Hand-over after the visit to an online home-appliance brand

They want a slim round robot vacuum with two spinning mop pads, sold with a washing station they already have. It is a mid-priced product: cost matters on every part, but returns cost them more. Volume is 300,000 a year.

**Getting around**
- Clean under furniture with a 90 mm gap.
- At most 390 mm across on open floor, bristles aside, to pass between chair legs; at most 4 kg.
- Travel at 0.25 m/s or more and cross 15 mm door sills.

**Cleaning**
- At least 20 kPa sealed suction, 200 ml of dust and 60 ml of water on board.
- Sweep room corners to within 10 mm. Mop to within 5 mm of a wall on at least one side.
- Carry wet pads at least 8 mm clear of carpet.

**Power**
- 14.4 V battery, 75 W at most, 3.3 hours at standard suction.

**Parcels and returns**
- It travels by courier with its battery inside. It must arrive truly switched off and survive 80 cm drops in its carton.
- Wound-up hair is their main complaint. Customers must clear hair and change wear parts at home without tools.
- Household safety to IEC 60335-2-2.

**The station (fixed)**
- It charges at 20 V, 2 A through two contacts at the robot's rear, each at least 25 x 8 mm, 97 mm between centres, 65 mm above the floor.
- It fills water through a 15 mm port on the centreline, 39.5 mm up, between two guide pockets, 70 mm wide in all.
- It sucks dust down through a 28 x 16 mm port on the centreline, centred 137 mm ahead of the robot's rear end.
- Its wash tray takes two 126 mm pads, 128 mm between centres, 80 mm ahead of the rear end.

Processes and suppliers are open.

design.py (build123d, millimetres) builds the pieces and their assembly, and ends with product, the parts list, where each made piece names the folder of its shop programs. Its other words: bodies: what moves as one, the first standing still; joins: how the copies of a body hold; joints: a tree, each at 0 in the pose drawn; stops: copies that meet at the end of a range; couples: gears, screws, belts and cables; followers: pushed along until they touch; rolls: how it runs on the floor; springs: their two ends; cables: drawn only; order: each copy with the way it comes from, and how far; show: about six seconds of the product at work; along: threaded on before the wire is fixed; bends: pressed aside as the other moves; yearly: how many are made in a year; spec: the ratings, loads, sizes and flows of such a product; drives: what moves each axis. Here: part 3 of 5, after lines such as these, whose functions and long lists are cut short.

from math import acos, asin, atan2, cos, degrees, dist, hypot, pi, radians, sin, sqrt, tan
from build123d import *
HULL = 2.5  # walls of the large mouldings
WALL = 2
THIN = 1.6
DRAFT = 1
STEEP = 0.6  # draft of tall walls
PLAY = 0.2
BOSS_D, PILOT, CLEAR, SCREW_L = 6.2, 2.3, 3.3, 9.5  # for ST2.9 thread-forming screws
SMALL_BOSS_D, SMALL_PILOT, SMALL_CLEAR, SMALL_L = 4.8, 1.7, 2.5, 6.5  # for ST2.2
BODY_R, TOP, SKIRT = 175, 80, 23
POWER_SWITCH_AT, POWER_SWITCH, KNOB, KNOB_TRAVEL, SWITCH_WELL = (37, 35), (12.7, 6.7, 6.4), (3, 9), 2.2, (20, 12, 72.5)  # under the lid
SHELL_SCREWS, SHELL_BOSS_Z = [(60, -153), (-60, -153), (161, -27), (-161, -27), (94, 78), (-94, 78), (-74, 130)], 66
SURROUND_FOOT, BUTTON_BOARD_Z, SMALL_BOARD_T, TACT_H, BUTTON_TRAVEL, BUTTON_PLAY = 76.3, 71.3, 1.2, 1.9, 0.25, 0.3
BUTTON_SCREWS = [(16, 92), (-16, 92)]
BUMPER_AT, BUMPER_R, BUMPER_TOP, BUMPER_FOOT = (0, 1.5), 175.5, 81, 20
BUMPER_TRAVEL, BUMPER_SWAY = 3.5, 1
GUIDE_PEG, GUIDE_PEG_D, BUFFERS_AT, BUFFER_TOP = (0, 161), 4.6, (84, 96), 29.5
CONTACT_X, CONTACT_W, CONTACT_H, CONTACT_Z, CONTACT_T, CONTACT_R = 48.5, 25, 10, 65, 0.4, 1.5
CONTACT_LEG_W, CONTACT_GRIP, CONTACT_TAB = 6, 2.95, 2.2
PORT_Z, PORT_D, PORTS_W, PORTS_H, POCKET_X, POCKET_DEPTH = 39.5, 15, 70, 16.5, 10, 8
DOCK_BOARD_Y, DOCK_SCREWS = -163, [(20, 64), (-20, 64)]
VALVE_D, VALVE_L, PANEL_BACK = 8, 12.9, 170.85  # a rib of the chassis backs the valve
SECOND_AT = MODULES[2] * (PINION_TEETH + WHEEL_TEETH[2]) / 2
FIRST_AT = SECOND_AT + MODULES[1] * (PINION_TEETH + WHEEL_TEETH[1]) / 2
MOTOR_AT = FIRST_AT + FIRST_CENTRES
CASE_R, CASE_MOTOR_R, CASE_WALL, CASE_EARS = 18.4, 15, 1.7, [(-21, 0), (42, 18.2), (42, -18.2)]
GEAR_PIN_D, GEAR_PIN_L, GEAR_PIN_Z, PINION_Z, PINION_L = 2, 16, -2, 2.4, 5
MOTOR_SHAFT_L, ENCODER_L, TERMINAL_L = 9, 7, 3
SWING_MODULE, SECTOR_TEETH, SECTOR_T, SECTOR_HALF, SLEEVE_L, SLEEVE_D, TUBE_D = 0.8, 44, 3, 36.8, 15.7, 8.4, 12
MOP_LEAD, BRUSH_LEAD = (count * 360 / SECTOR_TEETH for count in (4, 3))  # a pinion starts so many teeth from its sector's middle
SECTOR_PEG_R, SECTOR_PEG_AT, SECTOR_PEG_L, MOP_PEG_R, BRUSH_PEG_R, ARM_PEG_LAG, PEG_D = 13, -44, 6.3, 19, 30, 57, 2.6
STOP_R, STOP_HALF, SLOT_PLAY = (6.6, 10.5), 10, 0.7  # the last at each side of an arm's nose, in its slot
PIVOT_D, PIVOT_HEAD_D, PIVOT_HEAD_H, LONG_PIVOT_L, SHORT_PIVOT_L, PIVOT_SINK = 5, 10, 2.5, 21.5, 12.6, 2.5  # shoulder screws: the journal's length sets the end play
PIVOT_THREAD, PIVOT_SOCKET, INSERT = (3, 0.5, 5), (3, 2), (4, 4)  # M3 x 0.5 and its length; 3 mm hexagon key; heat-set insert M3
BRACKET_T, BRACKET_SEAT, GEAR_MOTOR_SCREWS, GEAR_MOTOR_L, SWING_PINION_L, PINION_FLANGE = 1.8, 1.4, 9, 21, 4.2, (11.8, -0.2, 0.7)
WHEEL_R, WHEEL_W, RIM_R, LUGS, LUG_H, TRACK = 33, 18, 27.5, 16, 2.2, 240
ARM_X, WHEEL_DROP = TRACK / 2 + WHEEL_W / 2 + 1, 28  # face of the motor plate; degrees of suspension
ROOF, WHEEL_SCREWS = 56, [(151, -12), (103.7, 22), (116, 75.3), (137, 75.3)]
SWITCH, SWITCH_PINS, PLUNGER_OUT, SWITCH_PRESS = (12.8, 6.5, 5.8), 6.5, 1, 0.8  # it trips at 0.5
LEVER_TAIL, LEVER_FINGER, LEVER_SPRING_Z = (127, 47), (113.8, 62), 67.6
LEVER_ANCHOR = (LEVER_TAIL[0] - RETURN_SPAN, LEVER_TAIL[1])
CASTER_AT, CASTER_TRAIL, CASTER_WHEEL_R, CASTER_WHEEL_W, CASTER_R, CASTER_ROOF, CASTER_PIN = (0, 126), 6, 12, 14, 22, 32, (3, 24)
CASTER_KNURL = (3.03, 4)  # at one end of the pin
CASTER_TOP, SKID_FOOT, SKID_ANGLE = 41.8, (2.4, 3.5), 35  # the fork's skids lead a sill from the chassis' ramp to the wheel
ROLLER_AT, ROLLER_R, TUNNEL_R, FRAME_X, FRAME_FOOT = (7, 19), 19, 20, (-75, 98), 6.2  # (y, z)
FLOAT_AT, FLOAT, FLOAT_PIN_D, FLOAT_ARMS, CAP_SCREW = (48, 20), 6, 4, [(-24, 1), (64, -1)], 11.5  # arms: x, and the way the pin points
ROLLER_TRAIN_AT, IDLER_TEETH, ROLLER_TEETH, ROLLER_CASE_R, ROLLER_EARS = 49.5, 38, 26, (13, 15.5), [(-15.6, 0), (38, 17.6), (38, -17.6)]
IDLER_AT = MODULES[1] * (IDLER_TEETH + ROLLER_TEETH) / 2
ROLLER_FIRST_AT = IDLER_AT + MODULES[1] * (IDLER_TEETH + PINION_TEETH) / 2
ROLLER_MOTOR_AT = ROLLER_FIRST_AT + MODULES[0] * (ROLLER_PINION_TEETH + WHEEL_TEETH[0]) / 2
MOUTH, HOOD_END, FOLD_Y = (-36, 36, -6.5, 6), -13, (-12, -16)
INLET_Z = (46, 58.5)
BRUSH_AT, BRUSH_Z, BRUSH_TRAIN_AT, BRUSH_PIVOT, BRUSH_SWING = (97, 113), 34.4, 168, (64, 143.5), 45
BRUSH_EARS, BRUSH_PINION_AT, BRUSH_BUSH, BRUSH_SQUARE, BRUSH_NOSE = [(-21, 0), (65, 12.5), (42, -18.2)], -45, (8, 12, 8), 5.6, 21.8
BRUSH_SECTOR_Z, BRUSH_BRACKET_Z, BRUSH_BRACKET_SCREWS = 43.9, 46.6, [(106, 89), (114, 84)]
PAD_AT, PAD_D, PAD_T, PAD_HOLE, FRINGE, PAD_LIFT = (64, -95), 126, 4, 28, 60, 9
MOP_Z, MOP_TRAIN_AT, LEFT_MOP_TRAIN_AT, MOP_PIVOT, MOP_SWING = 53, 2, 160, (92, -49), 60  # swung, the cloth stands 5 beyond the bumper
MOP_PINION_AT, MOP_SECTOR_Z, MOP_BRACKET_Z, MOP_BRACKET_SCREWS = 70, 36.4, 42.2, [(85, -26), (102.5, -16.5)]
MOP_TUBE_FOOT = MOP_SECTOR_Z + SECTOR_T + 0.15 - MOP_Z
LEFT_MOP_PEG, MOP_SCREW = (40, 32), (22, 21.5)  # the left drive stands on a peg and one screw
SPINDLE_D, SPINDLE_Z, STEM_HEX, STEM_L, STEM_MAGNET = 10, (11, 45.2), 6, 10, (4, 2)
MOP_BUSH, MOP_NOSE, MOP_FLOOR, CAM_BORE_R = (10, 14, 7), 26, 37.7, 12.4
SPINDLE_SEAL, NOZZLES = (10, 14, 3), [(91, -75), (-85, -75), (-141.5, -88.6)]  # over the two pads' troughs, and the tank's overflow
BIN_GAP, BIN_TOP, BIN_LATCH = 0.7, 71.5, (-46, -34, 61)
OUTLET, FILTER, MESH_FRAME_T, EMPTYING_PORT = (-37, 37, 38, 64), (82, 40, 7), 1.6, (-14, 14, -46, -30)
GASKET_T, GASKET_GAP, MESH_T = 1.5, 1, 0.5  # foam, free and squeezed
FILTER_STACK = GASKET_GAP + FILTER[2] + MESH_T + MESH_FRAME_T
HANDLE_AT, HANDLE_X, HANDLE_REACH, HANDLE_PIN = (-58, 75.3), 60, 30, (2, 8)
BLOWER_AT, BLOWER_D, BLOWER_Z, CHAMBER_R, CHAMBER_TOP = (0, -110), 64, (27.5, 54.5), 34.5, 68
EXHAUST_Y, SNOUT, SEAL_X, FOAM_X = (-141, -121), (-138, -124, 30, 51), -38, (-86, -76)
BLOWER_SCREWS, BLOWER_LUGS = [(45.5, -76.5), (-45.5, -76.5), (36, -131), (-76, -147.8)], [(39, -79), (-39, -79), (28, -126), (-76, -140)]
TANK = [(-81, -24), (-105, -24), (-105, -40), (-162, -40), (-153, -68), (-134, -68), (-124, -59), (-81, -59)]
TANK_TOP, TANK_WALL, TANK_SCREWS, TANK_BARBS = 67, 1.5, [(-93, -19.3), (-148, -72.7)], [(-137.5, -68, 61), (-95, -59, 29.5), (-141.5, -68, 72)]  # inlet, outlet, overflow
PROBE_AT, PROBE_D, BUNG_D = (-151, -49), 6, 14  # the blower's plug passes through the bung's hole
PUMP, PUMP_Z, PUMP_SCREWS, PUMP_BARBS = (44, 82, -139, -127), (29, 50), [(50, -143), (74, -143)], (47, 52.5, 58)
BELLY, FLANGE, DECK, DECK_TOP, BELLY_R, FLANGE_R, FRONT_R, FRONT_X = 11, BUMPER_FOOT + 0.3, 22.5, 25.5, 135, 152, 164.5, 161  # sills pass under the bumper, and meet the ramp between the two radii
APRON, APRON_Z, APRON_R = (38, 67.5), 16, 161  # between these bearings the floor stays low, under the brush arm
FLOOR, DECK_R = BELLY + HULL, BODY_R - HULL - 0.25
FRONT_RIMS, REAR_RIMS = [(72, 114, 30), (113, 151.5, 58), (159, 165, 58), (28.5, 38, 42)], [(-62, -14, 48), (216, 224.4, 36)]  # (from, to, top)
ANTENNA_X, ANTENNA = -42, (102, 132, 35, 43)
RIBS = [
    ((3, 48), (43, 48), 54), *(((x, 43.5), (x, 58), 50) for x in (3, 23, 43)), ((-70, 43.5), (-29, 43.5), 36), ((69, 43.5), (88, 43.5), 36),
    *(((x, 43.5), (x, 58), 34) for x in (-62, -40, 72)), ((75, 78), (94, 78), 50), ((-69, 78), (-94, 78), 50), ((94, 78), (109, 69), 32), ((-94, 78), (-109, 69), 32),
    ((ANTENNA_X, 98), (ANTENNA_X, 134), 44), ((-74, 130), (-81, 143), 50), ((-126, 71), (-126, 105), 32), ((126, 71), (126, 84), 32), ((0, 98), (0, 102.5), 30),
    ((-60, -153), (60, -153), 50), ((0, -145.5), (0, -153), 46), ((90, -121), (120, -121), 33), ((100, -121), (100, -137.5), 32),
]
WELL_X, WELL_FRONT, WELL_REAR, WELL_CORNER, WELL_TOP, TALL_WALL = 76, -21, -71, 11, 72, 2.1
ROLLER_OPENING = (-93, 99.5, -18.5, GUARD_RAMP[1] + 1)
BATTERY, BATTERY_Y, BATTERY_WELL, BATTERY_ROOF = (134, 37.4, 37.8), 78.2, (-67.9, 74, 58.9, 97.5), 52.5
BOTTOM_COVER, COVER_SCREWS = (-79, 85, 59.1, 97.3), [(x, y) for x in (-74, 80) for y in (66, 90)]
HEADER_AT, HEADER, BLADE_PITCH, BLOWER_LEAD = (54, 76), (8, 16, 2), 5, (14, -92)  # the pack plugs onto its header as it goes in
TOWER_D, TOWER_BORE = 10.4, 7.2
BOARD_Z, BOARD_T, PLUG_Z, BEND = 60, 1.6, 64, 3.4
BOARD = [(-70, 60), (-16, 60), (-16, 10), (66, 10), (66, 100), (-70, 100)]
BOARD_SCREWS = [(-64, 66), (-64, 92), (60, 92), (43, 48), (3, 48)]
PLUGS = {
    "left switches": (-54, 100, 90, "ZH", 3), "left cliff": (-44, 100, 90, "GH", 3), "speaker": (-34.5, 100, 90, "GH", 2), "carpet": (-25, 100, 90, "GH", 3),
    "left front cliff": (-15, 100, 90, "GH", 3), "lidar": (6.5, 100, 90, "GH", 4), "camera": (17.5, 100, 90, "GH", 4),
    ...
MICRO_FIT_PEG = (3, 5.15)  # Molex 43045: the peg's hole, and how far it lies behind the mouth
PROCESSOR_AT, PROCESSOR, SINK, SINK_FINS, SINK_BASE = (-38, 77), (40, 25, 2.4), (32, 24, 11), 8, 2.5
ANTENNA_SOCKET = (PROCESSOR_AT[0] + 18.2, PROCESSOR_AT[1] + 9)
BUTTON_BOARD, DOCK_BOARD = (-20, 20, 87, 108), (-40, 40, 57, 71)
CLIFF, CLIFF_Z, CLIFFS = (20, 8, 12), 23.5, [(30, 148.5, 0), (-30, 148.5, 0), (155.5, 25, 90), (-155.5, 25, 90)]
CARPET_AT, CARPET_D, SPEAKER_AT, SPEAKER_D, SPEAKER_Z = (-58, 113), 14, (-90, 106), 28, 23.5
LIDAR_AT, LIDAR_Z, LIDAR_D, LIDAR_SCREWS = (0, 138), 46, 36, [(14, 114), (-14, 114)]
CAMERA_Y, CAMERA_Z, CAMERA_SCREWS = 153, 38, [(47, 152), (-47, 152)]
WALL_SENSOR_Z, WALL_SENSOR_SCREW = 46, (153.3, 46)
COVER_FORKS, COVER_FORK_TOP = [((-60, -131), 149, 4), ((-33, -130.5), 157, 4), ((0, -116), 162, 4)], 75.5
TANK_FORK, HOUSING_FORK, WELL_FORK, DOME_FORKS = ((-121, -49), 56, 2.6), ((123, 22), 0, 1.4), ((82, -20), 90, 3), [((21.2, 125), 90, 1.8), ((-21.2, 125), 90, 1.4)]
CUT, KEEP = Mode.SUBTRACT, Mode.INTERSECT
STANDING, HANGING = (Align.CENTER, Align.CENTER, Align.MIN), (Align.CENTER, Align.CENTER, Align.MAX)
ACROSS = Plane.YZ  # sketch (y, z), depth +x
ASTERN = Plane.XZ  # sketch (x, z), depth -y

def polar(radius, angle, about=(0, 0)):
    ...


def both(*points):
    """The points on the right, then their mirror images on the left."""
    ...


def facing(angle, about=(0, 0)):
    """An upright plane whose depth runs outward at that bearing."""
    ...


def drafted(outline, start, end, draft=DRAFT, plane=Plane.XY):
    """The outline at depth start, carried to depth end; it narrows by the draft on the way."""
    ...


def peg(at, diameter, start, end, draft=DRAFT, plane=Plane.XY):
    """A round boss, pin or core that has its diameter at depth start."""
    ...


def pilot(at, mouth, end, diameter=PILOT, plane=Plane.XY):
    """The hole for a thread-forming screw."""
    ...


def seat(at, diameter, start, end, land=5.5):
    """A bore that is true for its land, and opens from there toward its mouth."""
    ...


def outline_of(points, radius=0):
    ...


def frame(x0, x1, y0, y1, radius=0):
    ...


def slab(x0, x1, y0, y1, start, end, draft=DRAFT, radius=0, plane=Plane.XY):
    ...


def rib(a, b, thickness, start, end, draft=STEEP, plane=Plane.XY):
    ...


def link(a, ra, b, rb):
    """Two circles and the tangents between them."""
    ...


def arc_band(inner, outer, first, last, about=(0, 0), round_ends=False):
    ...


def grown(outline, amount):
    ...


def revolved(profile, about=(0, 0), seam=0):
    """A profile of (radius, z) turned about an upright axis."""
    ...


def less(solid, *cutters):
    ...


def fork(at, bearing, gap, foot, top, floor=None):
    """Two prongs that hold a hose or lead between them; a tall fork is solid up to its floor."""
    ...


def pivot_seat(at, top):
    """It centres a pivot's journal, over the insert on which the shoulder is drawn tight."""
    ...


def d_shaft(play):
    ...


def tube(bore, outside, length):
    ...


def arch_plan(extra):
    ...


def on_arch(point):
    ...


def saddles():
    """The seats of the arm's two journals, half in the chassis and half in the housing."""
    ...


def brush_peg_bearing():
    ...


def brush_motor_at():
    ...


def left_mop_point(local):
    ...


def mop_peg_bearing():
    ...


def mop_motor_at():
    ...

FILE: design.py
def make_bin_lid():
    spread, top = (BIN_TOP - DECK_TOP) * tan(radians(STEEP)) - BIN_GAP, BIN_TOP + THIN
    y0, y1, catch = BIN_LATCH
    end = WELL_X + spread
    with BuildPart() as lid:
        add(drafted(well_plan(spread), BIN_TOP, top))
        add(less(drafted(well_plan(spread - THIN - 0.05), BIN_TOP, BIN_TOP - 2.5, 2), drafted(well_plan(spread - THIN - 1.25), BIN_TOP, BIN_TOP - 2.5, -2)))
        for side in (1, -1):
            add([slab(side * (end + 0.1), side * (end + 1.5), y0, y1, top, catch - 2, STEEP), slab(side * (end - 2), side * (end + 0.3), y0 + 0.1, y1 - 0.1, top, BIN_TOP)])
            add(slab(y0 + 2, y1 - 2, catch - 0.05, catch + 2.2, side * (end + 2), side * (end - 0.5), 0, 0, ACROSS), mode=CUT)
            add(slab(side * (HANDLE_X + 2.2), side * (HANDLE_X + 6), HANDLE_AT[0] - 2.2, HANDLE_AT[0] + 2.2, top, HANDLE_AT[1] + 2.1))
            add(peg(HANDLE_AT, HANDLE_PIN[0], side * (HANDLE_X + 1), side * (HANDLE_X + 7), 0, ACROSS), mode=CUT)
        edge = DECK_TOP + THIN + FILTER[1] + 0.2
        face = WELL_REAR + BIN_GAP + THIN + FILTER_STACK - (edge - DECK_TOP) * tan(radians(STEEP)) + 0.05
        lug = outline_of([(WELL_REAR + 5, BIN_TOP), (WELL_REAR + 5.1, edge), (face, edge), (face + 0.03, edge - 1.5), (face + 1.5, edge - 4), (face + 3, edge - 4), (face + 4, BIN_TOP)])
        add([(drafted(lug, x - 1, x + 1, 0, ACROSS) & slab(x - 0.7, x + 0.7, -90, 0, BIN_TOP, edge - 5)).solid() for x in (-25, 25)])  # wedge the filter against its gasket
    return lid.part


def make_bin_handle():
    y, z = HANDLE_AT
    with BuildPart() as handle:
        with BuildSketch(Plane.XY.offset(BIN_TOP + THIN)):
            add(frame(-HANDLE_X - 2, HANDLE_X + 2, y - 20, y + HANDLE_REACH, 8))
            add(frame(-HANDLE_X + 2, HANDLE_X - 2, y - 20, y + HANDLE_REACH - 7, 4), mode=CUT)
            add(frame(-80, 80, y - 30, y + 2.5), mode=CUT)
        extrude(amount=2.8, dir=(0, 0, 1))
        add([drafted(link(HANDLE_AT, 2.05, (y + 6, z - 0.8), 1.35), s * (HANDLE_X - 1.7), s * (HANDLE_X + 1.9), 0, ACROSS) for s in (1, -1)])
        add([slab(y - 2.2, y, z, z + 2, s * (HANDLE_X - 1.7), s * (HANDLE_X + 1.9), 0, 0, ACROSS) for s in (1, -1)])  # heels, which stop it upright
        add(peg(HANDLE_AT, HANDLE_PIN[0] + 0.15, -80, 80, 0, ACROSS), mode=CUT)
    return handle.part


def sheet_piece(outline, thickness, hole=None):
    with BuildPart() as piece:
        with BuildSketch():
            add(frame(*outline))
            if hole:
                add(frame(*hole), mode=CUT)
        extrude(amount=thickness, dir=(0, 0, 1))
    return piece.part


# The die-cut pieces, each as (outline, thickness, hole); an outline is (x0, x1, y0, y1, corner radius)
DIE_CUT = {
    "inlet flap": ((MOUTH[0] - 2, MOUTH[1] + 2, INLET_Z[0] - 2, INLET_Z[1] + 7, 3), 0.5, None),
    "emptying flap": ((EMPTYING_PORT[0] - 2, EMPTYING_PORT[1] + 2, EMPTYING_PORT[2] - 7, EMPTYING_PORT[3] + 2, 3), 1, None),
    "flap plate": ((EMPTYING_PORT[0] - 1.5, EMPTYING_PORT[1] + 1.5, EMPTYING_PORT[2] - 1.5, EMPTYING_PORT[3] + 1.5, 3), 1, None),
    "outlet gasket": ((OUTLET[0] - 6, OUTLET[1] + 6, OUTLET[2] - 6, OUTLET[3] + 6, 4), 1, (*OUTLET, 2)),
    "filter gasket": ((-FILTER[0] / 2, FILTER[0] / 2, 0, FILTER[1], 1), GASKET_T, (OUTLET[0] - 0.5, OUTLET[1] + 0.5, 3, FILTER[1] - 3, 1)),
    "mesh": ((1 - FILTER[0] / 2, FILTER[0] / 2 - 1, 1, FILTER[1] - 1, 1), MESH_T, None),
    "exhaust foam": ((EXHAUST_Y[0] - 0.3, EXHAUST_Y[1] + 0.3, DECK_TOP, CHAMBER_TOP - GASKET_T, 1), FOAM_X[1] - FOAM_X[0], None),
    "blower seal": ((EXHAUST_Y[0] - 0.6, EXHAUST_Y[1] + 0.6, DECK_TOP - 0.3, CHAMBER_TOP - GASKET_GAP, 0.5), 2, (SNOUT[0] + 0.4, SNOUT[1] - 0.4, SNOUT[2] + 0.4, SNOUT[3] - 0.4, 1)),
    "battery pad": ((-60, 44, -14, 14, 3), 1.8, None),
}


def make_inlet_flap():
    return sheet_piece(*DIE_CUT["inlet flap"])


def make_emptying_flap():
    return sheet_piece(*DIE_CUT["emptying flap"])


def make_flap_plate():
    """It spans the emptying port, so that the bin's vacuum cannot draw the flap in."""
    return sheet_piece(*DIE_CUT["flap plate"])


def make_outlet_gasket():
    return sheet_piece(*DIE_CUT["outlet gasket"])


def make_filter_gasket():
    return sheet_piece(*DIE_CUT["filter gasket"])


def make_mesh():
    return sheet_piece(*DIE_CUT["mesh"])


def make_exhaust_foam():
    return sheet_piece(*DIE_CUT["exhaust foam"])


def make_battery_pad():
    return sheet_piece(*DIE_CUT["battery pad"])


def make_mesh_frame():
    with BuildPart() as part:
        with BuildSketch():
            with Locations((0, FILTER[1] / 2)):
                RectangleRounded(*FILTER[:2], 1.5)
                with GridLocations(25.5, 17.5, 3, 2):
                    RectangleRounded(23.5, 15.5, 1, mode=CUT)
        extrude(amount=MESH_FRAME_T)
    return part.part


def chamber_plan(extra):
    """The blower's chamber behind the bin well, and the exhaust duct that leaves it to the left."""
    radius, (y0, y1), front = CHAMBER_R + extra, EXHAUST_Y, WELL_REAR - 1.5
    y0, y1, rim = y0 - extra, y1 + extra, DECK_R - 1.05 + 3 * (extra <= 0)
    on_rim = lambda y: (-sqrt(rim ** 2 - y ** 2), y)
    meets = (-sqrt(radius ** 2 - (y0 - BLOWER_AT[1]) ** 2), y0)
    with BuildSketch() as plan:
        with BuildLine():
            ThreePointArc(meets, polar(radius, -60, BLOWER_AT), (radius, BLOWER_AT[1]))
            Polyline((radius, BLOWER_AT[1]), (radius + 6, front), (-radius - 6, front), (-radius, BLOWER_AT[1]), (-radius, y1), on_rim(y1), on_rim(y0), meets)
        make_face()
    return plan.sketch


def blower_pegs():
    return [polar(BLOWER_D / 2 - 2, a, BLOWER_AT) for a in (30, 150, 270)]


GASKET_HOLES = [(blower_pegs(), 3.6), ([BLOWER_LEAD], BUNG_D + 2)]
TONGUE = (SEAL_X + 0.1, SEAL_X + WALL, SNOUT[0] - 0.7, SNOUT[1] + 0.7)


def chamber_gasket_outline():
    """Its edge lies on the chamber's walls; each corner as (x, y, radius)."""
    (x, y), reach, front, y0, y1, rim = BLOWER_AT, CHAMBER_R + 1.7, WELL_REAR - 2.2, EXHAUST_Y[0] - 1.7, EXHAUST_Y[1] + 1.7, DECK_R - 1.5
    sharp = [(x + reach, y), (x + reach + 5.8, front), (x - reach - 5.8, front), (x - reach, y), (x - reach, y1), *((-sqrt(rim ** 2 - side ** 2), side) for side in (y1, y0)), (x - 15.5, y0)]
    return [*((*corner, 0) for corner in sharp), (x - 8, y - reach, 30), (x + reach, y - reach, reach - 0.5)]


def make_chamber_gasket():
    """It seals the cover and damps the blower's noise."""
    with BuildPart() as gasket:
        with BuildSketch() as plan:
            corners = chamber_gasket_outline()
            add(outline_of([corner[:2] for corner in corners]))
            for x, y, radius in corners[-2:]:
                fillet(plan.vertices().sort_by_distance((x, y, 0))[0], radius)
            for places, diameter in GASKET_HOLES:
                with Locations(*places):
                    Circle(diameter / 2, mode=CUT)
            add(frame(*TONGUE, 0.3), mode=CUT)
        extrude(amount=GASKET_T, dir=(0, 0, 1))
    return gasket.part

def make_blower_cover():
    top = CHAMBER_TOP + 1.8
    with BuildPart() as cover:
        add(drafted(chamber_plan(1.8), CHAMBER_TOP, top))
        add([drafted(link(at, 3.3, root, 3.6), CHAMBER_TOP, top) for at, root in zip(BLOWER_SCREWS, BLOWER_LUGS)])
        add(slab(-100, 100, WELL_REAR - 2, 0, CHAMBER_TOP, top, 0), mode=CUT)
        add([slab(OUTLET[0] - 0.8, OUTLET[1] + 0.8, WELL_REAR - 2.1, WELL_REAR - 0.55, CHAMBER_TOP + 1, z) for z in (OUTLET[3] + 1, WELL_TOP)])  # closes the notch above the outlet
        add([peg(at, 3.6, CHAMBER_TOP, BLOWER_Z[1] + 1.7) for at in blower_pegs()])  # press on the upper mount
        add(slab(*TONGUE, CHAMBER_TOP, SNOUT[3] + 0.8, STEEP))  # closes the bulkhead's notch over the snout
        add([prong for place in COVER_FORKS for prong in fork(*place, top, COVER_FORK_TOP)])
        with Locations(*BLOWER_SCREWS):
            Hole(CLEAR / 2)
        with Locations(BLOWER_LEAD):
            Hole(BUNG_D / 2)
    return cover.part


def make_blower_mount():
    radius = BLOWER_D / 2
    with BuildPart() as mount:
        add(revolved([(radius - 5, 0), (CHAMBER_R, 0), (CHAMBER_R, 4.5), (radius - 0.65, 4.5), (radius - 0.65, 2), (radius - 5, 2)]))  # stretched over the blower
    return mount.part


def make_blower_seal():
    return sheet_piece(*DIE_CUT["blower seal"])


def tank_plan(extra):
    return grown(outline_of(TANK, 3), extra)


def make_tank():
    with BuildPart() as tank:
        add(drafted(tank_plan(0), TANK_TOP, DECK_TOP + 0.1, STEEP))
        add([drafted(link(at, 3.3, (at[0], at[1] + way * 5), 3.6), TANK_TOP, TANK_TOP - WALL) for at, way in zip(TANK_SCREWS, (-1, 1))])
        add([peg((x, z), 3.6, -y - 1, -y + 7, 3, ASTERN) for x, y, z in TANK_BARBS[:2]])  # for hose 2 x 4
        add(drafted(tank_plan(-TANK_WALL), TANK_TOP, DECK_TOP + 0.1 + TANK_WALL, STEEP), mode=CUT)
        add([peg((x, z), 1.4, -y + 7, -y - 2.1, STEEP, ASTERN) for x, y, z in TANK_BARBS[:2]], mode=CUT)
        with Locations(*TANK_SCREWS):
            Hole(CLEAR / 2)
    return tank.part


def overflow_bore():
    x, y, z = TANK_BARBS[2]
    return peg((x, z), 1.6, -y + 7, -y - 3.4, STEEP, ASTERN)


def make_tank_lid():
    """Air, and water beyond the tank's fill, leave through the dome and its barb."""
    (x, y, z), top = TANK_BARBS[2], TANK_TOP + TANK_WALL
    with BuildPart() as lid:
        add(drafted(tank_plan(0), TANK_TOP, top))
        add(less(drafted(tank_plan(-TANK_WALL - 0.05), TANK_TOP, TANK_TOP - 2, 3), drafted(tank_plan(-TANK_WALL - 1.2), TANK_TOP, TANK_TOP - 2, -3)))
        add([slab(x - 3.2, x + 3.2, y + 0.3, y + 7.5, top, z + 2.6), peg((x, z), 3.6, -y - 1, -y + 7, 3, ASTERN), peg(PROBE_AT, PROBE_D + 3, TANK_TOP, TANK_TOP - 2), *fork(*TANK_FORK, top, top + 6.5)])
        add([slab(x - 1.8, x + 1.8, y + 3, y + 6, TANK_TOP, z + 1.2), overflow_bore(), peg(PROBE_AT, PROBE_D, top, TANK_TOP - 2, STEEP)], mode=CUT)
    return lid.part


def well_plan(extra):
    """The bin well, with its rear corners cut off."""
    right = [(WELL_X - WELL_CORNER, WELL_REAR), (WELL_X, WELL_REAR + WELL_CORNER), (WELL_X, WELL_FRONT)]
    return grown(outline_of([*right, *((-x, y) for x, y in right[::-1])], 4), extra)


def cap_screws():
    return [(x + way * CAP_SCREW, FLOAT_AT[0]) for x, way in FLOAT_ARMS]


def screw_posts():
    """Every post that a screw enters from above, as (place, foot, top)."""
    groups = [
        (both(*WHEEL_SCREWS), BELLY, WHEEL_R), (cap_screws(), BELLY, FLOAT_AT[1]), (BRUSH_BRACKET_SCREWS, BELLY, BRUSH_BRACKET_Z),
        (BOARD_SCREWS[:3], BATTERY_ROOF + 1, BOARD_Z), (BOARD_SCREWS[3:], BELLY, BOARD_Z), (LIDAR_SCREWS, CASTER_ROOF + 1, LIDAR_Z),
        (CAMERA_SCREWS, BELLY, CAMERA_Z), ([WALL_SENSOR_SCREW], BELLY, WALL_SENSOR_Z), (MOP_BRACKET_SCREWS, BELLY, MOP_BRACKET_Z),
        ([left_mop_point(MOP_SCREW)], DECK, MOP_Z), (BLOWER_SCREWS, DECK, CHAMBER_TOP), (TANK_SCREWS, BELLY, TANK_TOP - WALL), (PUMP_SCREWS, DECK, PUMP_Z[0] + 4),
    ]
    return [(at, foot, top) for places, foot, top in groups for at in places]


def post(at, foot, top):
    """A screw boss and what is cut from it; a tall one is cored from below."""
    bore = SMALL_PILOT if at in BOARD_SCREWS else PILOT
    if top - foot < 15:
        return peg(at, BOSS_D, top, foot, -DRAFT), [pilot(at, top, max(foot + 0.7, top - 9), bore)]
    return peg(at, 6.6, top, foot, -STEEP), [pilot(at, top, top - 9.5, bore), peg(at, 3.9, top - 9, foot - 1, -STEEP)]


def swing_slot(pivot, start, angle, nose_r, wall=0):
    """It stands off an arm's nose at both sides, and meets it at both ends."""
    radius, first = dist(pivot, start), degrees(atan2(start[1] - pivot[1], start[0] - pivot[0]))
    half, short = nose_r + SLOT_PLAY + wall, degrees(SLOT_PLAY / radius)
    return arc_band(radius - half, radius + half, first + short, first + angle - short, pivot, True)


def on_step(z, ahead=0):
    """(y, z) on the leaning wall between floor and deck."""
    return WELL_FRONT + ahead + (DECK_TOP - z) * tan(radians(STEEP)), z


def round_header(extra, start, end):
    (x, y), (width, length, _) = HEADER_AT, HEADER
    return slab(x - width / 2 - extra, x + width / 2 + extra, y - length / 2 - extra, y + length / 2 + extra, start, end, 0, 0.5 + extra)


def chassis_floor():
    """The dished front floor, the raised deck over the pads, the step between them, and their rims and ribs. The underside is cut last."""
    dish = [(0, BELLY), (FRONT_R, BELLY), (FRONT_R, FLANGE + HULL), (FLANGE_R, FLANGE + HULL), (BELLY_R, FLOOR), (0, FLOOR)]
    step = [on_step(BELLY), on_step(BELLY, 2.25), on_step(DECK_TOP, 2.25), on_step(DECK_TOP)]
    with BuildPart() as floor:
        add((revolved(dish, BUMPER_AT, -90) & slab(-FRONT_X, FRONT_X, WELL_FRONT + 1, 200, 0, 30, 0)).solids())
        add(drafted(arc_band(BELLY_R, BUMPER_R, APRON[0] + 0.8, APRON[1] - 1, BUMPER_AT), APRON_Z + HULL, FLANGE + HULL + 1, -DRAFT), mode=CUT)
        add((peg((0, 0), 2 * DECK_R, DECK, DECK_TOP, 0) & slab(-200, 200, -200, WELL_FRONT + 1, 0, 30, 0)).solids())
        add((drafted(outline_of(step), -170, 170, 0, ACROSS) & slab(0.3 - FRONT_X, FRONT_X - 0.3, -50, 50, 0, 30, STEEP)).solids())
        add([drafted(arc_band(FRONT_R - 2.1, FRONT_R + 0.2, first, last, BUMPER_AT), FLANGE - 1, top, STEEP) for first, last, top in FRONT_RIMS])
        add([drafted(arc_band(DECK_R - 3, DECK_R - 0.8, first, last), DECK + 1, top, STEEP) for first, last, top in REAR_RIMS])
        add([rib(*(polar(r, a, BUMPER_AT) for r in (FRONT_R - 1, BUMPER_R - HULL - BUMPER_TRAVEL)), HULL, FLANGE - 0.5, BUFFER_TOP) for a in BUFFERS_AT])  # take the bumper's knocks
        add([rib(a, b, WALL, BELLY + 1 if a[1] > WELL_FRONT else DECK + 1, top) for a, b, top in RIBS])
    return floor.part


def chassis_walls():
    """Bin well and blower chamber."""
    (x, y), top = BLOWER_SCREWS[0], CHAMBER_TOP - GASKET_GAP
    with BuildPart() as walls:
        add([drafted(well_plan(TALL_WALL), DECK_TOP, WELL_TOP, STEEP), drafted(chamber_plan(TALL_WALL), DECK_TOP, top, STEEP)])
        add([slab(s * (x - 10), s * (x + 3), y - 3, WELL_REAR + 3, top, DECK_TOP, -STEEP, 3) for s in (1, -1)])  # webs that join the cover's posts to the walls
        add([rib(at, root, 6, top, DECK_TOP, -STEEP) for at, root in zip(BLOWER_SCREWS[2:], BLOWER_LUGS[2:])])
        add([drafted(well_plan(0), DECK_TOP, WELL_TOP, -STEEP), *less(drafted(chamber_plan(0), DECK_TOP, CHAMBER_TOP, -STEEP), drafted(well_plan(TALL_WALL), DECK_TOP, WELL_TOP, STEEP))], mode=CUT)
        add(slab(-MOUTH[1] - 4, MOUTH[1] + 4, WELL_FRONT - 2, WELL_FRONT + 4, INLET_Z[0] - 2, 80, -STEEP), mode=CUT)
        add(slab(OUTLET[0] - 1, OUTLET[1] + 1, WELL_REAR - 3, WELL_REAR + 2, OUTLET[2] - 1, 80, -STEEP), mode=CUT)
        add([slab(s * (WELL_X - 2), s * (WELL_X + 4), BIN_LATCH[0] - 1, BIN_LATCH[1] + 1, BIN_LATCH[2] - 3, 80, -DRAFT) for s in (1, -1)], mode=CUT)
        add([slab(x - 0.9, x + 0.9, y - 1.6, y + 1.6, DECK_TOP, CHAMBER_TOP - 12, STEEP) for x in (SEAL_X - 3, FOAM_X[1] + 1, FOAM_X[0] - 1) for y in EXHAUST_Y])  # hold the seal and the foam
        bulkhead = slab(SEAL_X, SEAL_X + HULL, EXHAUST_Y[0] - 1, EXHAUST_Y[1] + 1, DECK_TOP, top, STEEP)  # the chamber's vacuum draws the seal against it
        add(less(bulkhead, slab(SEAL_X - 1, SEAL_X + 4, SNOUT[0] - 0.6, SNOUT[1] + 0.6, SNOUT[2] - 0.8, CHAMBER_TOP, -STEEP)))
        add(fork(*WELL_FORK, DECK_TOP, WELL_TOP, BOARD_Z - 2))
    return walls.part


def make_chassis():
    x0, x1, y0, y1 = BATTERY_WELL
    posts = [post(*p) for p in screw_posts()]
    left_pad, left_pivot = (-PAD_AT[0], PAD_AT[1]), left_mop_point(LEFT_MOP_PEG)
    (mop_seat, brush_seat), nose_r, tube_foot = PIVOT_SEATS[:2], MOP_BUSH[1] / 2 + 1.75, MOP_Z + MOP_TUBE_FOOT
    cliff = lambda x, y, turn, more, z0, z1, draft: Pos(x, y) * Rot(0, 0, turn) * slab(-CLIFF[0] / 2 - more, CLIFF[0] / 2 + more, -CLIFF[1] / 2 - more, CLIFF[1] / 2 + more, z0, z1, draft)
    mirrored = lambda solids: [*solids, *(s.mirror(Plane.YZ) for s in solids)]
    with BuildPart() as chassis:
        add(chassis_floor())
        add(chassis_walls())
        add(mirrored([drafted(arch_plan(1.8), WHEEL_R, BELLY, -STEEP), *(rib(at, on_arch(at), 6, WHEEL_R, BELLY, -STEEP) for at in WHEEL_SCREWS)]))
        add([slab(x0 - 2.3, x1 + 2.3, y0 - 2.3, y1 + 2.3, BELLY, BATTERY_ROOF + 2.3, STEEP, 3.5), slab(BOTTOM_COVER[0] - 2, BOTTOM_COVER[1] + 2, y0 - 1.5, y1 + 1.5, BELLY, FLOOR + WALL, DRAFT, 4)])
        add([peg(CASTER_AT, 2 * CASTER_R + 5.6, BELLY, CASTER_ROOF + WALL), peg(CASTER_AT, 9.2, CASTER_ROOF, CASTER_TOP), *(drafted(link(at, BOSS_D / 2, (at[0] * 0.9, at[1]), 2.5), BELLY + 1, BELLY + 11.5) for at in COVER_SCREWS)])
        add([*(solid for solid, _ in posts), *(peg(at, TOWER_D, SHELL_BOSS_Z, BELLY, -STEEP) for at in SHELL_SCREWS)])
        add([slab(x + way * 1.8, x + way * (CAP_SCREW - 2), FLOAT_AT[0] - 3.7, FLOAT_AT[0] + 3.7, FLOAT_AT[1], BELLY + 1, -STEEP) for x, way in FLOAT_ARMS])  # saddles of the roller frame
        add([*(cliff(*c, 1.3, CLIFF_Z + 8, BELLY, -DRAFT) for c in CLIFFS), peg(CARPET_AT, CARPET_D + 3, BELLY + 9, BELLY, -DRAFT), peg(SPEAKER_AT, SPEAKER_D + 2.8, SPEAKER_Z + 4, BELLY, -DRAFT)])
        add([peg(MOP_PIVOT, 9.2, mop_seat, DECK, -DRAFT), peg(left_pivot, 11, tube_foot, DECK, -DRAFT), peg(left_pivot, SLEEVE_D, tube_foot, tube_foot + 8, STEEP), peg(left_pad, 2 * nose_r + 3, DECK, MOP_NOSE + 3)])
        add([peg(BRUSH_PIVOT, 9.2, brush_seat, BELLY, -DRAFT), *(peg(at, 3.8, DECK, DECK_TOP + 7, 3) for at in NOZZLES)])
        add([prong for place in DOME_FORKS for prong in fork(*place, CASTER_ROOF + WALL, LIDAR_Z + 8, LIDAR_Z)])
        add(drafted(swing_slot(MOP_PIVOT, PAD_AT, MOP_SWING, nose_r, THIN), DECK_TOP, DECK_TOP + 3, 0))  # a kerb; its ends stop the swing
        under = revolved([(0, 0), (200, 0), (200, FLANGE), (FLANGE_R, FLANGE), (BELLY_R, BELLY), (0, BELLY)], BUMPER_AT, -90)
        apron = drafted(arc_band(BELLY_R, APRON_R, *APRON, BUMPER_AT), FLANGE + 1, APRON_Z)
        add([*less(under, apron), drafted(outline_of([(-200, 0), on_step(0), on_step(DECK), (-200, DECK)]), -200, 200, 0, ACROSS)], mode=CUT)
        add([*mirrored([drafted(arch_plan(0), WHEEL_R, BELLY - 1, -STEEP)]), slab(*ROLLER_OPENING, BELLY - 1, FLOOR + 0.1, 0, 2)], mode=CUT)
        add([*mirrored(saddles()), slab(x0, x1, y0, y1, BELLY, BATTERY_ROOF, STEEP, 1.5), peg(CASTER_AT, 2 * CASTER_R + 2, BELLY, CASTER_ROOF)], mode=CUT)
        add([slab(BOTTOM_COVER[0] - PLAY, BOTTOM_COVER[1] + PLAY, y0 - 0.1, y1 + 0.1, BELLY, FLOOR, 0, 3), *(c for _, cuts in posts for c in cuts)], mode=CUT)
        add([*(peg(at, TOWER_BORE, SHELL_BOSS_Z - WALL, BELLY - 1, -STEEP) for at in SHELL_SCREWS), *(pilot(at, FLOOR, BELLY + 12) for at in COVER_SCREWS)], mode=CUT)
        add([*(cliff(*c, 0.05, CLIFF_Z, CLIFF_Z + 9, -STEEP) for c in CLIFFS), *(cliff(*c, -0.9, CLIFF_Z + 0.1, BELLY - 1, 0) for c in CLIFFS)], mode=CUT)
        add([peg(CARPET_AT, CARPET_D - 0.4, BELLY + 1.5, BELLY + 10, -STEEP), peg(SPEAKER_AT, SPEAKER_D, SPEAKER_Z, SPEAKER_Z + 5, -STEEP)], mode=CUT)
        add(less(peg(SPEAKER_AT, SPEAKER_D - 2, SPEAKER_Z + 1, BELLY), Pos(0, 0, HULL) * under), mode=CUT)
        add([drafted(swing_slot(MOP_PIVOT, PAD_AT, MOP_SWING, nose_r), DECK_TOP, MOP_NOSE + 4, 0), peg(left_pad, 2 * nose_r, MOP_NOSE, MOP_NOSE + 4, -DRAFT)], mode=CUT)
        add([drafted(swing_slot(MOP_PIVOT, PAD_AT, MOP_SWING, SPINDLE_D / 2 + 1), DECK - 1, DECK_TOP + 1, 0), drafted(swing_slot(BRUSH_PIVOT, BRUSH_AT, BRUSH_SWING, BRUSH_BUSH[1] / 2 + 1.85), BELLY - 1, FLANGE, 0)], mode=CUT)
        add([*(peg(FLOAT_AT, FLOAT_PIN_D + 0.25, x, x + way * 7.4, 0, ACROSS) for x, way in FLOAT_ARMS), *(slab(x + way * 3.4, x + way * 7, FLOAT_AT[0] - 2, FLOAT_AT[0] + 2, BELLY - 1, FLOAT_AT[1] - 3.8) for x, way in FLOAT_ARMS)], mode=CUT)
        flap = DIE_CUT["emptying flap"][0]
        add(slab(flap[0] - 1, flap[1] + 1, flap[2] - 1, flap[3] + 1, DECK - 1, DECK_TOP + 1, 0, 4), mode=CUT)  # the station empties the bin through this
        add([slab(BATTERY[0] / 2 + 0.2, x1 + 1, y - 0.65, y + 0.65, BATTERY_ROOF + 0.5, BELLY + 16) for y in (y0 + 8, y1 - 8)])  # lead the pack onto its header
        half, (x, y) = GUIDE_PEG_D / 2 + 0.15, GUIDE_PEG
        add(drafted(link((x, y - 0.1), half, (x, y - BUMPER_TRAVEL - PLAY), half), BELLY, FLANGE + 3, 0), mode=CUT)
        add([*pivot_seat(BRUSH_PIVOT, brush_seat), *pivot_seat(MOP_PIVOT, mop_seat), peg(MOP_PIVOT, 5, DECK - 1, DECK_TOP + 1), seat(CASTER_AT, PIVOT_D + PLAY, CASTER_ROOF, CASTER_TOP, 7)], mode=CUT)
        add([peg(left_pivot, 5.2, tube_foot + 6.4, DECK - 1, -2), peg(left_pad, SPINDLE_D + 2, DECK, MOP_NOSE, 0), round_header(2, BATTERY_ROOF, BOARD_Z)], mode=CUT)
        add([*(peg(at, CLEAR, SHELL_BOSS_Z - WALL, SHELL_BOSS_Z, 0) for at in SHELL_SCREWS), *(peg(at, 1.4, DECK, DECK_TOP + 7, STEEP) for at in NOZZLES), peg(CARPET_AT, CARPET_D - 2, BELLY, BELLY + 2, 0)], mode=CUT)
        add([peg(polar(r, a, SPEAKER_AT), 2.4, BELLY, SPEAKER_Z - 0.5) for r, turn in ((0, 360), (5, 60), (9.5, 45)) for a in range(0, 360, turn)], mode=CUT)
    return chassis.part


def make_bottom_cover():
    with BuildPart() as cover:
        add(slab(*BOTTOM_COVER, BELLY, FLOOR, DRAFT, 3))
        with Locations(*(Pos(*at, BELLY) * Rot(180, 0, 0) for at in COVER_SCREWS)):
            CounterSinkHole(CLEAR / 2, 2.85, counter_sink_angle=90)
    return cover.part


def bare_board(outline, thickness, holes, diameter):
    with BuildPart() as board:
        with BuildSketch():
            add(outline)
            with Locations(*holes):
                Circle(diameter / 2, mode=CUT)
        extrude(amount=thickness, dir=(0, 0, 1))
    return board.part


def main_blank():
    return bare_board(outline_of(BOARD, 2), BOARD_T, BOARD_SCREWS, 2.7)


def make_main_board():
    with BuildPart() as board:
        add(main_blank())
        with Locations(polar(-MICRO_FIT_PEG[1], PLUGS["blower"][2], PLUGS["blower"][:2])):
            Hole(MICRO_FIT_PEG[0] / 2)
    return board.part


def sink_section():
    width, _, height = SINK
    pitch = (width - THIN) / (SINK_FINS - 1)
    fins = [[(x + THIN, SINK_BASE), (x + THIN, height), (x, height), (x, SINK_BASE)] for x in (width / 2 - THIN - k * pitch for k in range(SINK_FINS))]
    return [(-width / 2, 0), (width / 2, 0), *sum(fins, [])[1:-1]]


def make_heat_sink():
    with BuildPart() as sink:
        with BuildSketch(ASTERN):
            add(outline_of(sink_section()))
        extrude(amount=SINK[1] / 2, both=True)
    return sink.part


def make_button_board():
    return bare_board(frame(*BUTTON_BOARD, 2), SMALL_BOARD_T, BUTTON_SCREWS, 2.7)


def make_dock_board():
    return bare_board(frame(*DOCK_BOARD, 2), SMALL_BOARD_T, DOCK_SCREWS, 2.7)


def charging_contact(folded):
    """A plate with two legs, whose tips are folded over behind the rear panel."""
    half, radius, outer = CONTACT_H / 2, CONTACT_T, 2 * CONTACT_T
    leg = CONTACT_GRIP + CONTACT_T if folded else CONTACT_GRIP - radius + pi / 2 * (radius + CONTACT_T / 2) + CONTACT_TAB
    with BuildPart() as contact:
        with BuildSketch(ACROSS) as section:
            add(frame(-half, half, -leg, CONTACT_T))
            fillet(section.vertices() if folded else section.vertices().group_by(Axis.Y)[-1], outer)
            add(frame(CONTACT_T - half, half - CONTACT_T, -CONTACT_GRIP if folded else -leg - 2, 0, radius), mode=CUT)
            add(frame(outer + CONTACT_TAB - half, half - outer - CONTACT_TAB, -leg - 1, -1), mode=CUT)
        extrude(amount=CONTACT_LEG_W / 2, both=True)
        with BuildSketch():
            RectangleRounded(CONTACT_W, CONTACT_H - 2 * outer, CONTACT_R)
        extrude(amount=CONTACT_T)
    return contact.part


def make_charging_contact():
    return charging_contact(True)


# Bought parts


def pan_screw(diameter, length, head, height, pointed=False):
    with BuildPart() as screw:
        Cylinder(head / 2, height, align=STANDING)
        fillet(screw.edges().group_by(Axis.Z)[-1], 0.45 * height)
        Cylinder(diameter / 2, length - pointed * 0.8 * diameter, align=HANGING)
        if pointed:
            add(Solid.make_cone(0.1 * diameter, diameter / 2, 0.8 * diameter, Plane.XY.offset(-length)))
        with Locations((0, 0, height)):
            for turn in (0, 90):
                Box(0.55 * head, 0.13 * head, height, rotation=(0, 0, turn), mode=CUT)
    return screw.part


def countersunk_screw(diameter, length, head):
    radius = diameter / 2
    with BuildPart() as screw:
        add(revolved([(0, 0), (head / 2, 0), (radius, radius - head / 2), (radius, 0.8 * diameter - length), (0.1 * diameter, -length), (0, -length)]))
        for turn in (0, 90):
            Box(0.55 * head, 0.13 * head, 0.36 * head, rotation=(0, 0, turn), mode=CUT)
    return screw.part


def make_motor(can, length, boss, shaft, screws, thread, encoder=False, tabs=True, **_):
    with BuildPart() as motor:
        Cylinder(can / 2, length, align=HANGING)
        fillet(motor.edges().group_by(Axis.Z)[-1], 0.8)
        Cylinder(boss / 2, 1.8, align=STANDING)
        add([peg((0, 0), shaft + 0.04, -length + 2, 2, 0), *(peg((0, s * screws / 2), thread, 0, -4, 0) for s in (1, -1))], mode=CUT)
        if encoder:  # Hall board, and the cap over the magnet disc
            add([peg((0, 0), can - 1.4, -length, -length - 2.5, 0), peg((0, 0), 14, -length, -length - ENCODER_L, 0)])
        elif tabs:  # both tabs are soldered into a suppressor board, which takes the twin lead
            add([peg((0, 0), boss, -length, -length - 2, 0), *(slab(-1.2, 1.2, s * 0.33 * can - 0.2, s * 0.33 * can + 0.2, -length, -length - 3.5, 0) for s in (1, -1))])
            add(slab(-3.5, 3.5, -0.42 * can, 0.42 * can, -length - 2, -length - TERMINAL_L, 0, 1))
    return motor.part


def make_rotor(shaft, knurl, length, **_):
    with BuildPart() as rotor:
        add(peg((0, 0), shaft, -length + 2.05, MOTOR_SHAFT_L, 0))
        chamfer(rotor.edges().group_by(Axis.Z)[-1], 0.2)
        add(peg((0, 0), knurl, PINION_Z, PINION_Z + PINION_L, 0))
    return rotor.part


def make_gear_motor():
    with BuildPart() as motor:
        Box(12, 10, 9, align=HANGING)
        add((peg((0, 0), 12, -9, 2 - GEAR_MOTOR_L, 0) & slab(-7, 7, -4.9, 4.9, 0, -30, 0)).solids())
        add([slab(-6, 6, -5, 5, 2 - GEAR_MOTOR_L, 1 - GEAR_MOTOR_L, 0), peg((0, 0), 7.6, 1 - GEAR_MOTOR_L, -1 - GEAR_MOTOR_L, 0), peg((0, 0), 4, 0, 0.8, 0)])
        add([peg((0, 0), 3.06, -6, 1, 0), *(peg((s * GEAR_MOTOR_SCREWS / 2, 0), 1.6, 0, -2, 0) for s in (1, -1))], mode=CUT)
    return motor.part


def make_gear_motor_shaft():
    with BuildPart() as shaft:
        add([peg((0, 0), 3, -5.95, BRACKET_T + 1.5, 0), drafted(d_shaft(0), BRACKET_T + 1.5, 7.8, 0)])
    return shaft.part


def make_bearing_ring(size, outer):
    bore, outside, width = size
    split = bore + 0.32 * (outside - bore)
    return tube(split + 0.1, outside, width) if outer else tube(bore, split, width)


def make_rod(diameter, length):
    with BuildPart() as rod:
        Cylinder(diameter / 2, length, align=STANDING)
        chamfer(rod.edges().filter_by(GeomType.CIRCLE), 0.15)
    return rod.part


def make_caster_pin():
    with BuildPart() as pin:
        add(make_rod(*CASTER_PIN))
        add(peg((0, 0), CASTER_KNURL[0], CASTER_PIN[1] - 0.3 - CASTER_KNURL[1], CASTER_PIN[1] - 0.3, 0))
    return pin.part


def make_spring_pin(diameter, length):
    with BuildPart() as pin:
        add(make_rod(diameter, length))
        add([peg((0, 0), 0.6 * diameter, 0, length, 0), slab(0, diameter, -0.1, 0.1, 0, length, 0)], mode=CUT)
    return pin.part


def make_insert():
    with BuildPart() as insert:
        Cylinder(INSERT[0] / 2, INSERT[1], align=HANGING)
        CounterBoreHole(PIVOT_THREAD[0] / 2, PIVOT_THREAD[0] / 2 + 0.1, 2 * PIVOT_THREAD[1])  # its mouth clears the run-out of the screw's thread
    return insert.part


def make_spindle_seal():
    """Its one lip faces the water, and has no spring."""
    bore, outside, width = (SPINDLE_SEAL[0] / 2, SPINDLE_SEAL[1] / 2, SPINDLE_SEAL[2])
    with BuildPart() as seal:
        add(revolved([(outside, 0), (outside, width), (bore + 0.5, width), (bore - 0.1, 0.8), (bore + 0.4, 0.3), (bore + 1, 2.1), (outside - 0.7, 2.1), (outside - 0.7, 0)]))
    return seal.part


def make_lead_bung():
    with BuildPart() as bung:
        radius = BUNG_D / 2
        add(revolved([(1.45, -1), (radius + 0.1, -1), (radius + 0.6, 0), (radius + 0.1, 0), (radius + 0.1, 1.8), (radius + 1.5, 1.8), (radius + 1.5, 2.5), (1.45, 2.5)]))
        add(slab(-BUNG_D, 0, -0.02, 0.02, -1, 2.5, 0), mode=CUT)
    return bung.part


def make_level_probe():
    with BuildPart() as probe:
        add([peg((0, 0), PROBE_D + 4, 0, 1.5, 0), peg((0, 0), PROBE_D + 0.3, 0, -4, 0), peg((0, 0), 3, -4, -12, 0)])
    return probe.part


def make_power_switch():
    length, width, height = POWER_SWITCH
    with BuildPart() as case:
        Box(length, width, height, align=STANDING)
        half = KNOB[0] / 2 + 0.03
        add(slab(-half - KNOB_TRAVEL / 2, half + KNOB_TRAVEL / 2, -half, half, height - 4, height, 0), mode=CUT)
    return case.part


def make_power_knob():
    """It stands at "on"."""
    with BuildPart() as knob:
        with Locations((KNOB_TRAVEL / 2, 0, POWER_SWITCH[2] - 3.97)):
            Box(KNOB[0], KNOB[0], KNOB[1] + 4, align=STANDING)
    return knob.part


def header_blades(extra):
    x, y = HEADER_AT
    return [slab(x - 2 - extra, x + 2 + extra, y + k * BLADE_PITCH - 0.4, y + k * BLADE_PITCH + 0.4, BOARD_Z - 1, BOARD_Z - 8 - extra, 0) for k in (-1, 0, 1)]


def make_battery_header():
    with BuildPart() as header:
        add([round_header(0, BOARD_Z, BOARD_Z - HEADER[2]), *header_blades(0)])
    return header.part


def make_antenna():
    """It lies on the leaning side of its rib."""
    with BuildPart() as antenna:
        add(slab(*ANTENNA, 0, 0.3, 0, 1, ACROSS))
    return antenna.part


def make_switch():
    """It lies on its side, with the plunger to +y."""
    length, height, thickness = SWITCH
    with BuildPart() as case:
        Box(length, height, thickness, align=STANDING)
        add([slab(x - 0.45, x + 0.45, -height / 2 - 3, 0, thickness / 2 - 0.2, thickness / 2 + 0.2, 0) for x in (-5.08, 0, 5.08)])
        add([*(peg((s * SWITCH_PINS / 2, -1.7), 2, 0, thickness, 0) for s in (1, -1)), slab(-0.65, 0.65, 0, height, 1.4, thickness - 1.4, 0)], mode=CUT)
    return case.part


def make_plunger():
    with BuildPart() as plunger:
        add(slab(-0.6, 0.6, PLUNGER_OUT, SWITCH[1] / 2 + PLUNGER_OUT, 1.45, SWITCH[2] - 1.45, 0))
    return plunger.part


def make_tact_switch():
    with BuildPart() as case:
        Box(5.2, 5.2, TACT_H - 0.5, align=STANDING)
        add(peg((0, 0), 2.46, 0.4, TACT_H, 0), mode=CUT)
    return case.part


def make_tact_plunger():
    with BuildPart() as plunger:
        add(peg((0, 0), 2.4, 0.4 + BUTTON_TRAVEL, TACT_H, 0))
    return plunger.part


def make_processor():
    with BuildPart() as chip:
        Box(*PROCESSOR[:2], 1, align=STANDING)
        Box(SINK[0], SINK[1] - 2, PROCESSOR[2], align=STANDING)  # the shield
        add(peg((ANTENNA_SOCKET[0] - PROCESSOR_AT[0], ANTENNA_SOCKET[1] - PROCESSOR_AT[1]), 2.6, 1, 3.6, 0))
    return chip.part


def make_battery():
    length, width, height = BATTERY
    with BuildPart() as pack:
        add(slab(BATTERY_Y - width / 2, BATTERY_Y + width / 2, FLOOR, FLOOR + height, -length / 2, length / 2, 0, 9, ACROSS))
        add(round_header(1, FLOOR + height - 1, BOARD_Z - HEADER[2] - 0.6))  # the socket
        add(header_blades(0.8), mode=CUT)
    return pack.part


def make_blower():
    low, high = BLOWER_Z
    with BuildPart() as blower:
        add(peg(BLOWER_AT, BLOWER_D, low, high, 0))
        add(slab(*SNOUT, 0, SEAL_X - 6, 0, 1, ACROSS))
        add([peg(BLOWER_AT, BLOWER_D - 3, low + 1.5, high - 1.5, 0), peg(BLOWER_AT, 24, high - 2, high, 0)], mode=CUT)
        add(slab(SNOUT[0] + 1.2, SNOUT[1] - 1.2, SNOUT[2] + 1.2, SNOUT[3] - 1.2, 0, SEAL_X - 7, 0, 0, ACROSS), mode=CUT)
        add(peg(BLOWER_AT, 30, low + 1, low + 13, 0))  # the motor
        add(peg(BLOWER_AT, 3.04, low + 2, low + 13, 0), mode=CUT)
    return blower.part

def make_impeller():
    foot, top = BLOWER_Z[0] + 13.5, BLOWER_Z[1] - 2
    with BuildPart() as impeller:
        add([peg(BLOWER_AT, 3, BLOWER_Z[0] + 2.05, foot + 4, 0), peg(BLOWER_AT, 46, foot, foot + 1.2, 0)])
        add([rib(polar(9, a, BLOWER_AT), polar(22, a + 45, BLOWER_AT), 0.9, foot + 1, top, 0) for a in range(0, 360, 40)])
    return impeller.part


def make_pump():
    x0, x1, y0, y1 = PUMP
    low, high = PUMP_Z
    with BuildPart() as pump:
        add([slab(x0, x0 + 17, y0, y1, low, high, 0, 1), slab(y0, y1, low + 2, high - 2, x0 + 17, x1, 0, 5, ACROSS)])
        add(slab(x0 + 2, x1 - 4, y0 - 7.5, y0 + 3, low + 4, low + 6, 0, 2))
        add([peg((x, (y0 + y1) / 2), 3, high, high + 6, 0) for x in PUMP_BARBS])  # the inlet is the middle one
        add([peg(at, CLEAR, low, high, 0) for at in PUMP_SCREWS], mode=CUT)
    return pump.part


def make_refill_valve():
    floor = BODY_R - POCKET_DEPTH
    with BuildPart() as valve:
        add([peg((0, PORT_Z), VALVE_D, floor + 0.5, floor - 6, STEEP, ASTERN), peg((0, PORT_Z), 7, floor - 6, floor - VALVE_L, 0, ASTERN), peg((0, 9.5 - floor), 3, PORT_Z, PORT_Z + 10, 0)])
        add(peg((0, PORT_Z), 4, floor + 1, floor - 3, 0, ASTERN), mode=CUT)
    return valve.part


def make_filter():
    width, height, depth = FILTER
    with BuildPart() as cartridge:
        add(slab(-width / 2, width / 2, 0, height, 0, depth, 0))
        for start, end, shift in ((0, depth - 1.5, 0), (depth, 1.5, 2)):  # the pleats
            add([drafted(frame(x + shift, x + shift + 2.8, 2, height - 2), start, end, 6) for x in range(-38, 36, 4)], mode=CUT)
    return cartridge.part


def make_lidar():
    x, y = LIDAR_AT
    with BuildPart() as base:
        add([drafted(link(LIDAR_AT, LIDAR_D / 2, (x, y - 8), 12), LIDAR_Z, LIDAR_Z + 8, 0), slab(-18, 18, LIDAR_SCREWS[0][1] - 4, y - 10, LIDAR_Z, LIDAR_Z + WALL, 0, 2)])
        add([peg(LIDAR_AT, 8.04, LIDAR_Z + 2, LIDAR_Z + 8, 0), *(peg(at, CLEAR, LIDAR_Z, LIDAR_Z + 8, 0) for at in LIDAR_SCREWS)], mode=CUT)
    return base.part


def make_lidar_head():
    with BuildPart() as head:
        add([peg(LIDAR_AT, LIDAR_D - 2, LIDAR_Z + 8.4, LIDAR_Z + 23, 0), peg(LIDAR_AT, 8, LIDAR_Z + 2.05, LIDAR_Z + 9, 0)])
        add([peg((x, LIDAR_Z + 16), 8, LIDAR_AT[1] + 12, LIDAR_AT[1] + 20, 0, facing(90)) for x in (5.5, -5.5)], mode=CUT)
    return head.part


def make_camera():
    with BuildPart() as camera:
        add([slab(-38, 38, CAMERA_Y, CAMERA_Y + 8, CAMERA_Z - 4, CAMERA_Z + 7, 0, 1.5), slab(-51, 51, CAMERA_Y - 4.5, CAMERA_Y + 3, CAMERA_Z, CAMERA_Z + WALL, 0, 3)])
        add([peg((x, CAMERA_Z + 1.5), d, CAMERA_Y + 8, CAMERA_Y + 10, 0, facing(90)) for x, d in ((0, 8), (11, 4), (-11, 6), (30, 6), (-30, 6))])
        add([peg(at, CLEAR, CAMERA_Z, CAMERA_Z + WALL, 0) for at in CAMERA_SCREWS], mode=CUT)
    return camera.part


def make_wall_sensor():
    x, y = WALL_SENSOR_SCREW
    with BuildPart() as sensor:
        add([slab(x - 3, x + 6, y - 24, y - 4.5, WALL_SENSOR_Z, WALL_SENSOR_Z + 13, 0, 1), slab(x - 3, x + 3.5, y - 8, y + 3.5, WALL_SENSOR_Z, WALL_SENSOR_Z + WALL, 0, 1)])
        add([peg((y - k, WALL_SENSOR_Z + 7), 5, x + 6, x + 7, 0, ACROSS) for k in (10, 18)])
        add(peg(WALL_SENSOR_SCREW, CLEAR, WALL_SENSOR_Z, WALL_SENSOR_Z + WALL, 0), mode=CUT)
    return sensor.part


def make_cliff_sensor():
    length, width, height = CLIFF
    with BuildPart() as sensor:
        add(slab(-length / 2, length / 2, -width / 2, width / 2, 0, 8, -STEEP))
        add([slab(1 - length / 2, length / 2 - 1, 1 - width / 2, width / 2 - 1, 8, height, 0), *(peg((x, 0), 5, 0, -1.5, 10) for x in (4.5, -4.5))])
    return sensor.part


def make_carpet_sensor():
    with BuildPart() as sensor:
        add(peg((0, 0), CARPET_D, 0, 11, -STEEP))
    return sensor.part


def make_speaker():
    with BuildPart() as speaker:
        add([peg((0, 0), SPEAKER_D, 0, 2.8, 0), peg((0, 0), 16, 2.8, 5, 0)])
        add(peg((0, 0), SPEAKER_D - 3, 0, 1.5, 70), mode=CUT)
    return speaker.part


def placed(origin, x_dir, z_dir):
    return Plane(origin, x_dir, z_dir).location


def between(a, b, start):
    """For a spring along z that runs from a toward b, beginning start from a."""
    way = (Vector(b) - Vector(a)).normalized()
    return Plane(Vector(a) + way * start, z_dir=way).location


def down(place):
    return place * Rot(180, 0, 0)


# The six gear trains
TRAINS = {
    "right wheel": placed((ARM_X, 0, WHEEL_R), (0, 1, 0), (1, 0, 0)),
    "left wheel": placed((-ARM_X, 0, WHEEL_R), (0, 1, 0), (-1, 0, 0)),
    "right pad": Pos(*PAD_AT, MOP_Z) * Rot(0, 0, MOP_TRAIN_AT),
    "left pad": Pos(-PAD_AT[0], PAD_AT[1], MOP_Z) * Rot(0, 0, LEFT_MOP_TRAIN_AT),
    "brush": placed((*BRUSH_AT, BRUSH_Z), (*polar(1, BRUSH_TRAIN_AT), 0), (0, 0, -1)),
    "roller": placed((FRAME_X[0], *ROLLER_AT), (0, *polar(1, ROLLER_TRAIN_AT)), (-1, 0, 0)),
}
STATIONS = {name: (ROLLER_MOTOR_AT, ROLLER_FIRST_AT, IDLER_AT) if name == "roller" else (MOTOR_AT, FIRST_AT, SECOND_AT) for name in TRAINS}
EARS = {name: {"brush": BRUSH_EARS, "roller": ROLLER_EARS}.get(name, CASE_EARS) for name in TRAINS}
MOTORS, FIRSTS, SECONDS = ([place * Pos(STATIONS[name][k], 0) for name, place in TRAINS.items()] for k in range(3))
ARMS, MOPS, BRUSH, ROLLER = list(TRAINS.values())[:2], list(TRAINS.values())[2:4], TRAINS["brush"], TRAINS["roller"]
PADS = [place * Pos(0, 0, -MOP_Z) for place in MOPS]

# The two swing drives: the pad's, then the brush's
SECTORS = [Pos(*MOP_PIVOT, MOP_SECTOR_Z) * Rot(0, 0, MOP_PINION_AT - MOP_LEAD), down(Pos(*BRUSH_PIVOT, BRUSH_SECTOR_Z) * Rot(0, 0, BRUSH_PINION_AT - BRUSH_LEAD))]
GEAR_MOTORS = [down(Pos(*mop_motor_at(), MOP_BRACKET_Z + BRACKET_T) * Rot(0, 0, 90)), down(Pos(*brush_motor_at(), BRUSH_BRACKET_Z + BRACKET_T) * Rot(0, 0, 123))]
SWING_SHAFTS = [down(Pos(*at, z + BRACKET_T) * Rot(0, 0, bearing)) for at, z, bearing in ((mop_motor_at(), MOP_BRACKET_Z, MOP_PINION_AT), (brush_motor_at(), BRUSH_BRACKET_Z, BRUSH_PINION_AT))]
SWING_SPRINGS = [
    [(*polar(r, bearing + lead, pivot), z) for r, lead in ((SECTOR_PEG_R, ARM_PEG_LAG), (peg_r, 0))]
    for pivot, peg_r, bearing, z in ((MOP_PIVOT, MOP_PEG_R, mop_peg_bearing(), MOP_SECTOR_Z + SECTOR_T + 4), (BRUSH_PIVOT, BRUSH_PEG_R, brush_peg_bearing(), BRUSH_SECTOR_Z - SECTOR_T - 3.6))
]
RETURN_SPRINGS = [[(s * x, y, LEVER_SPRING_Z) for x, y in (LEVER_ANCHOR, LEVER_TAIL)] for s in (1, -1)]
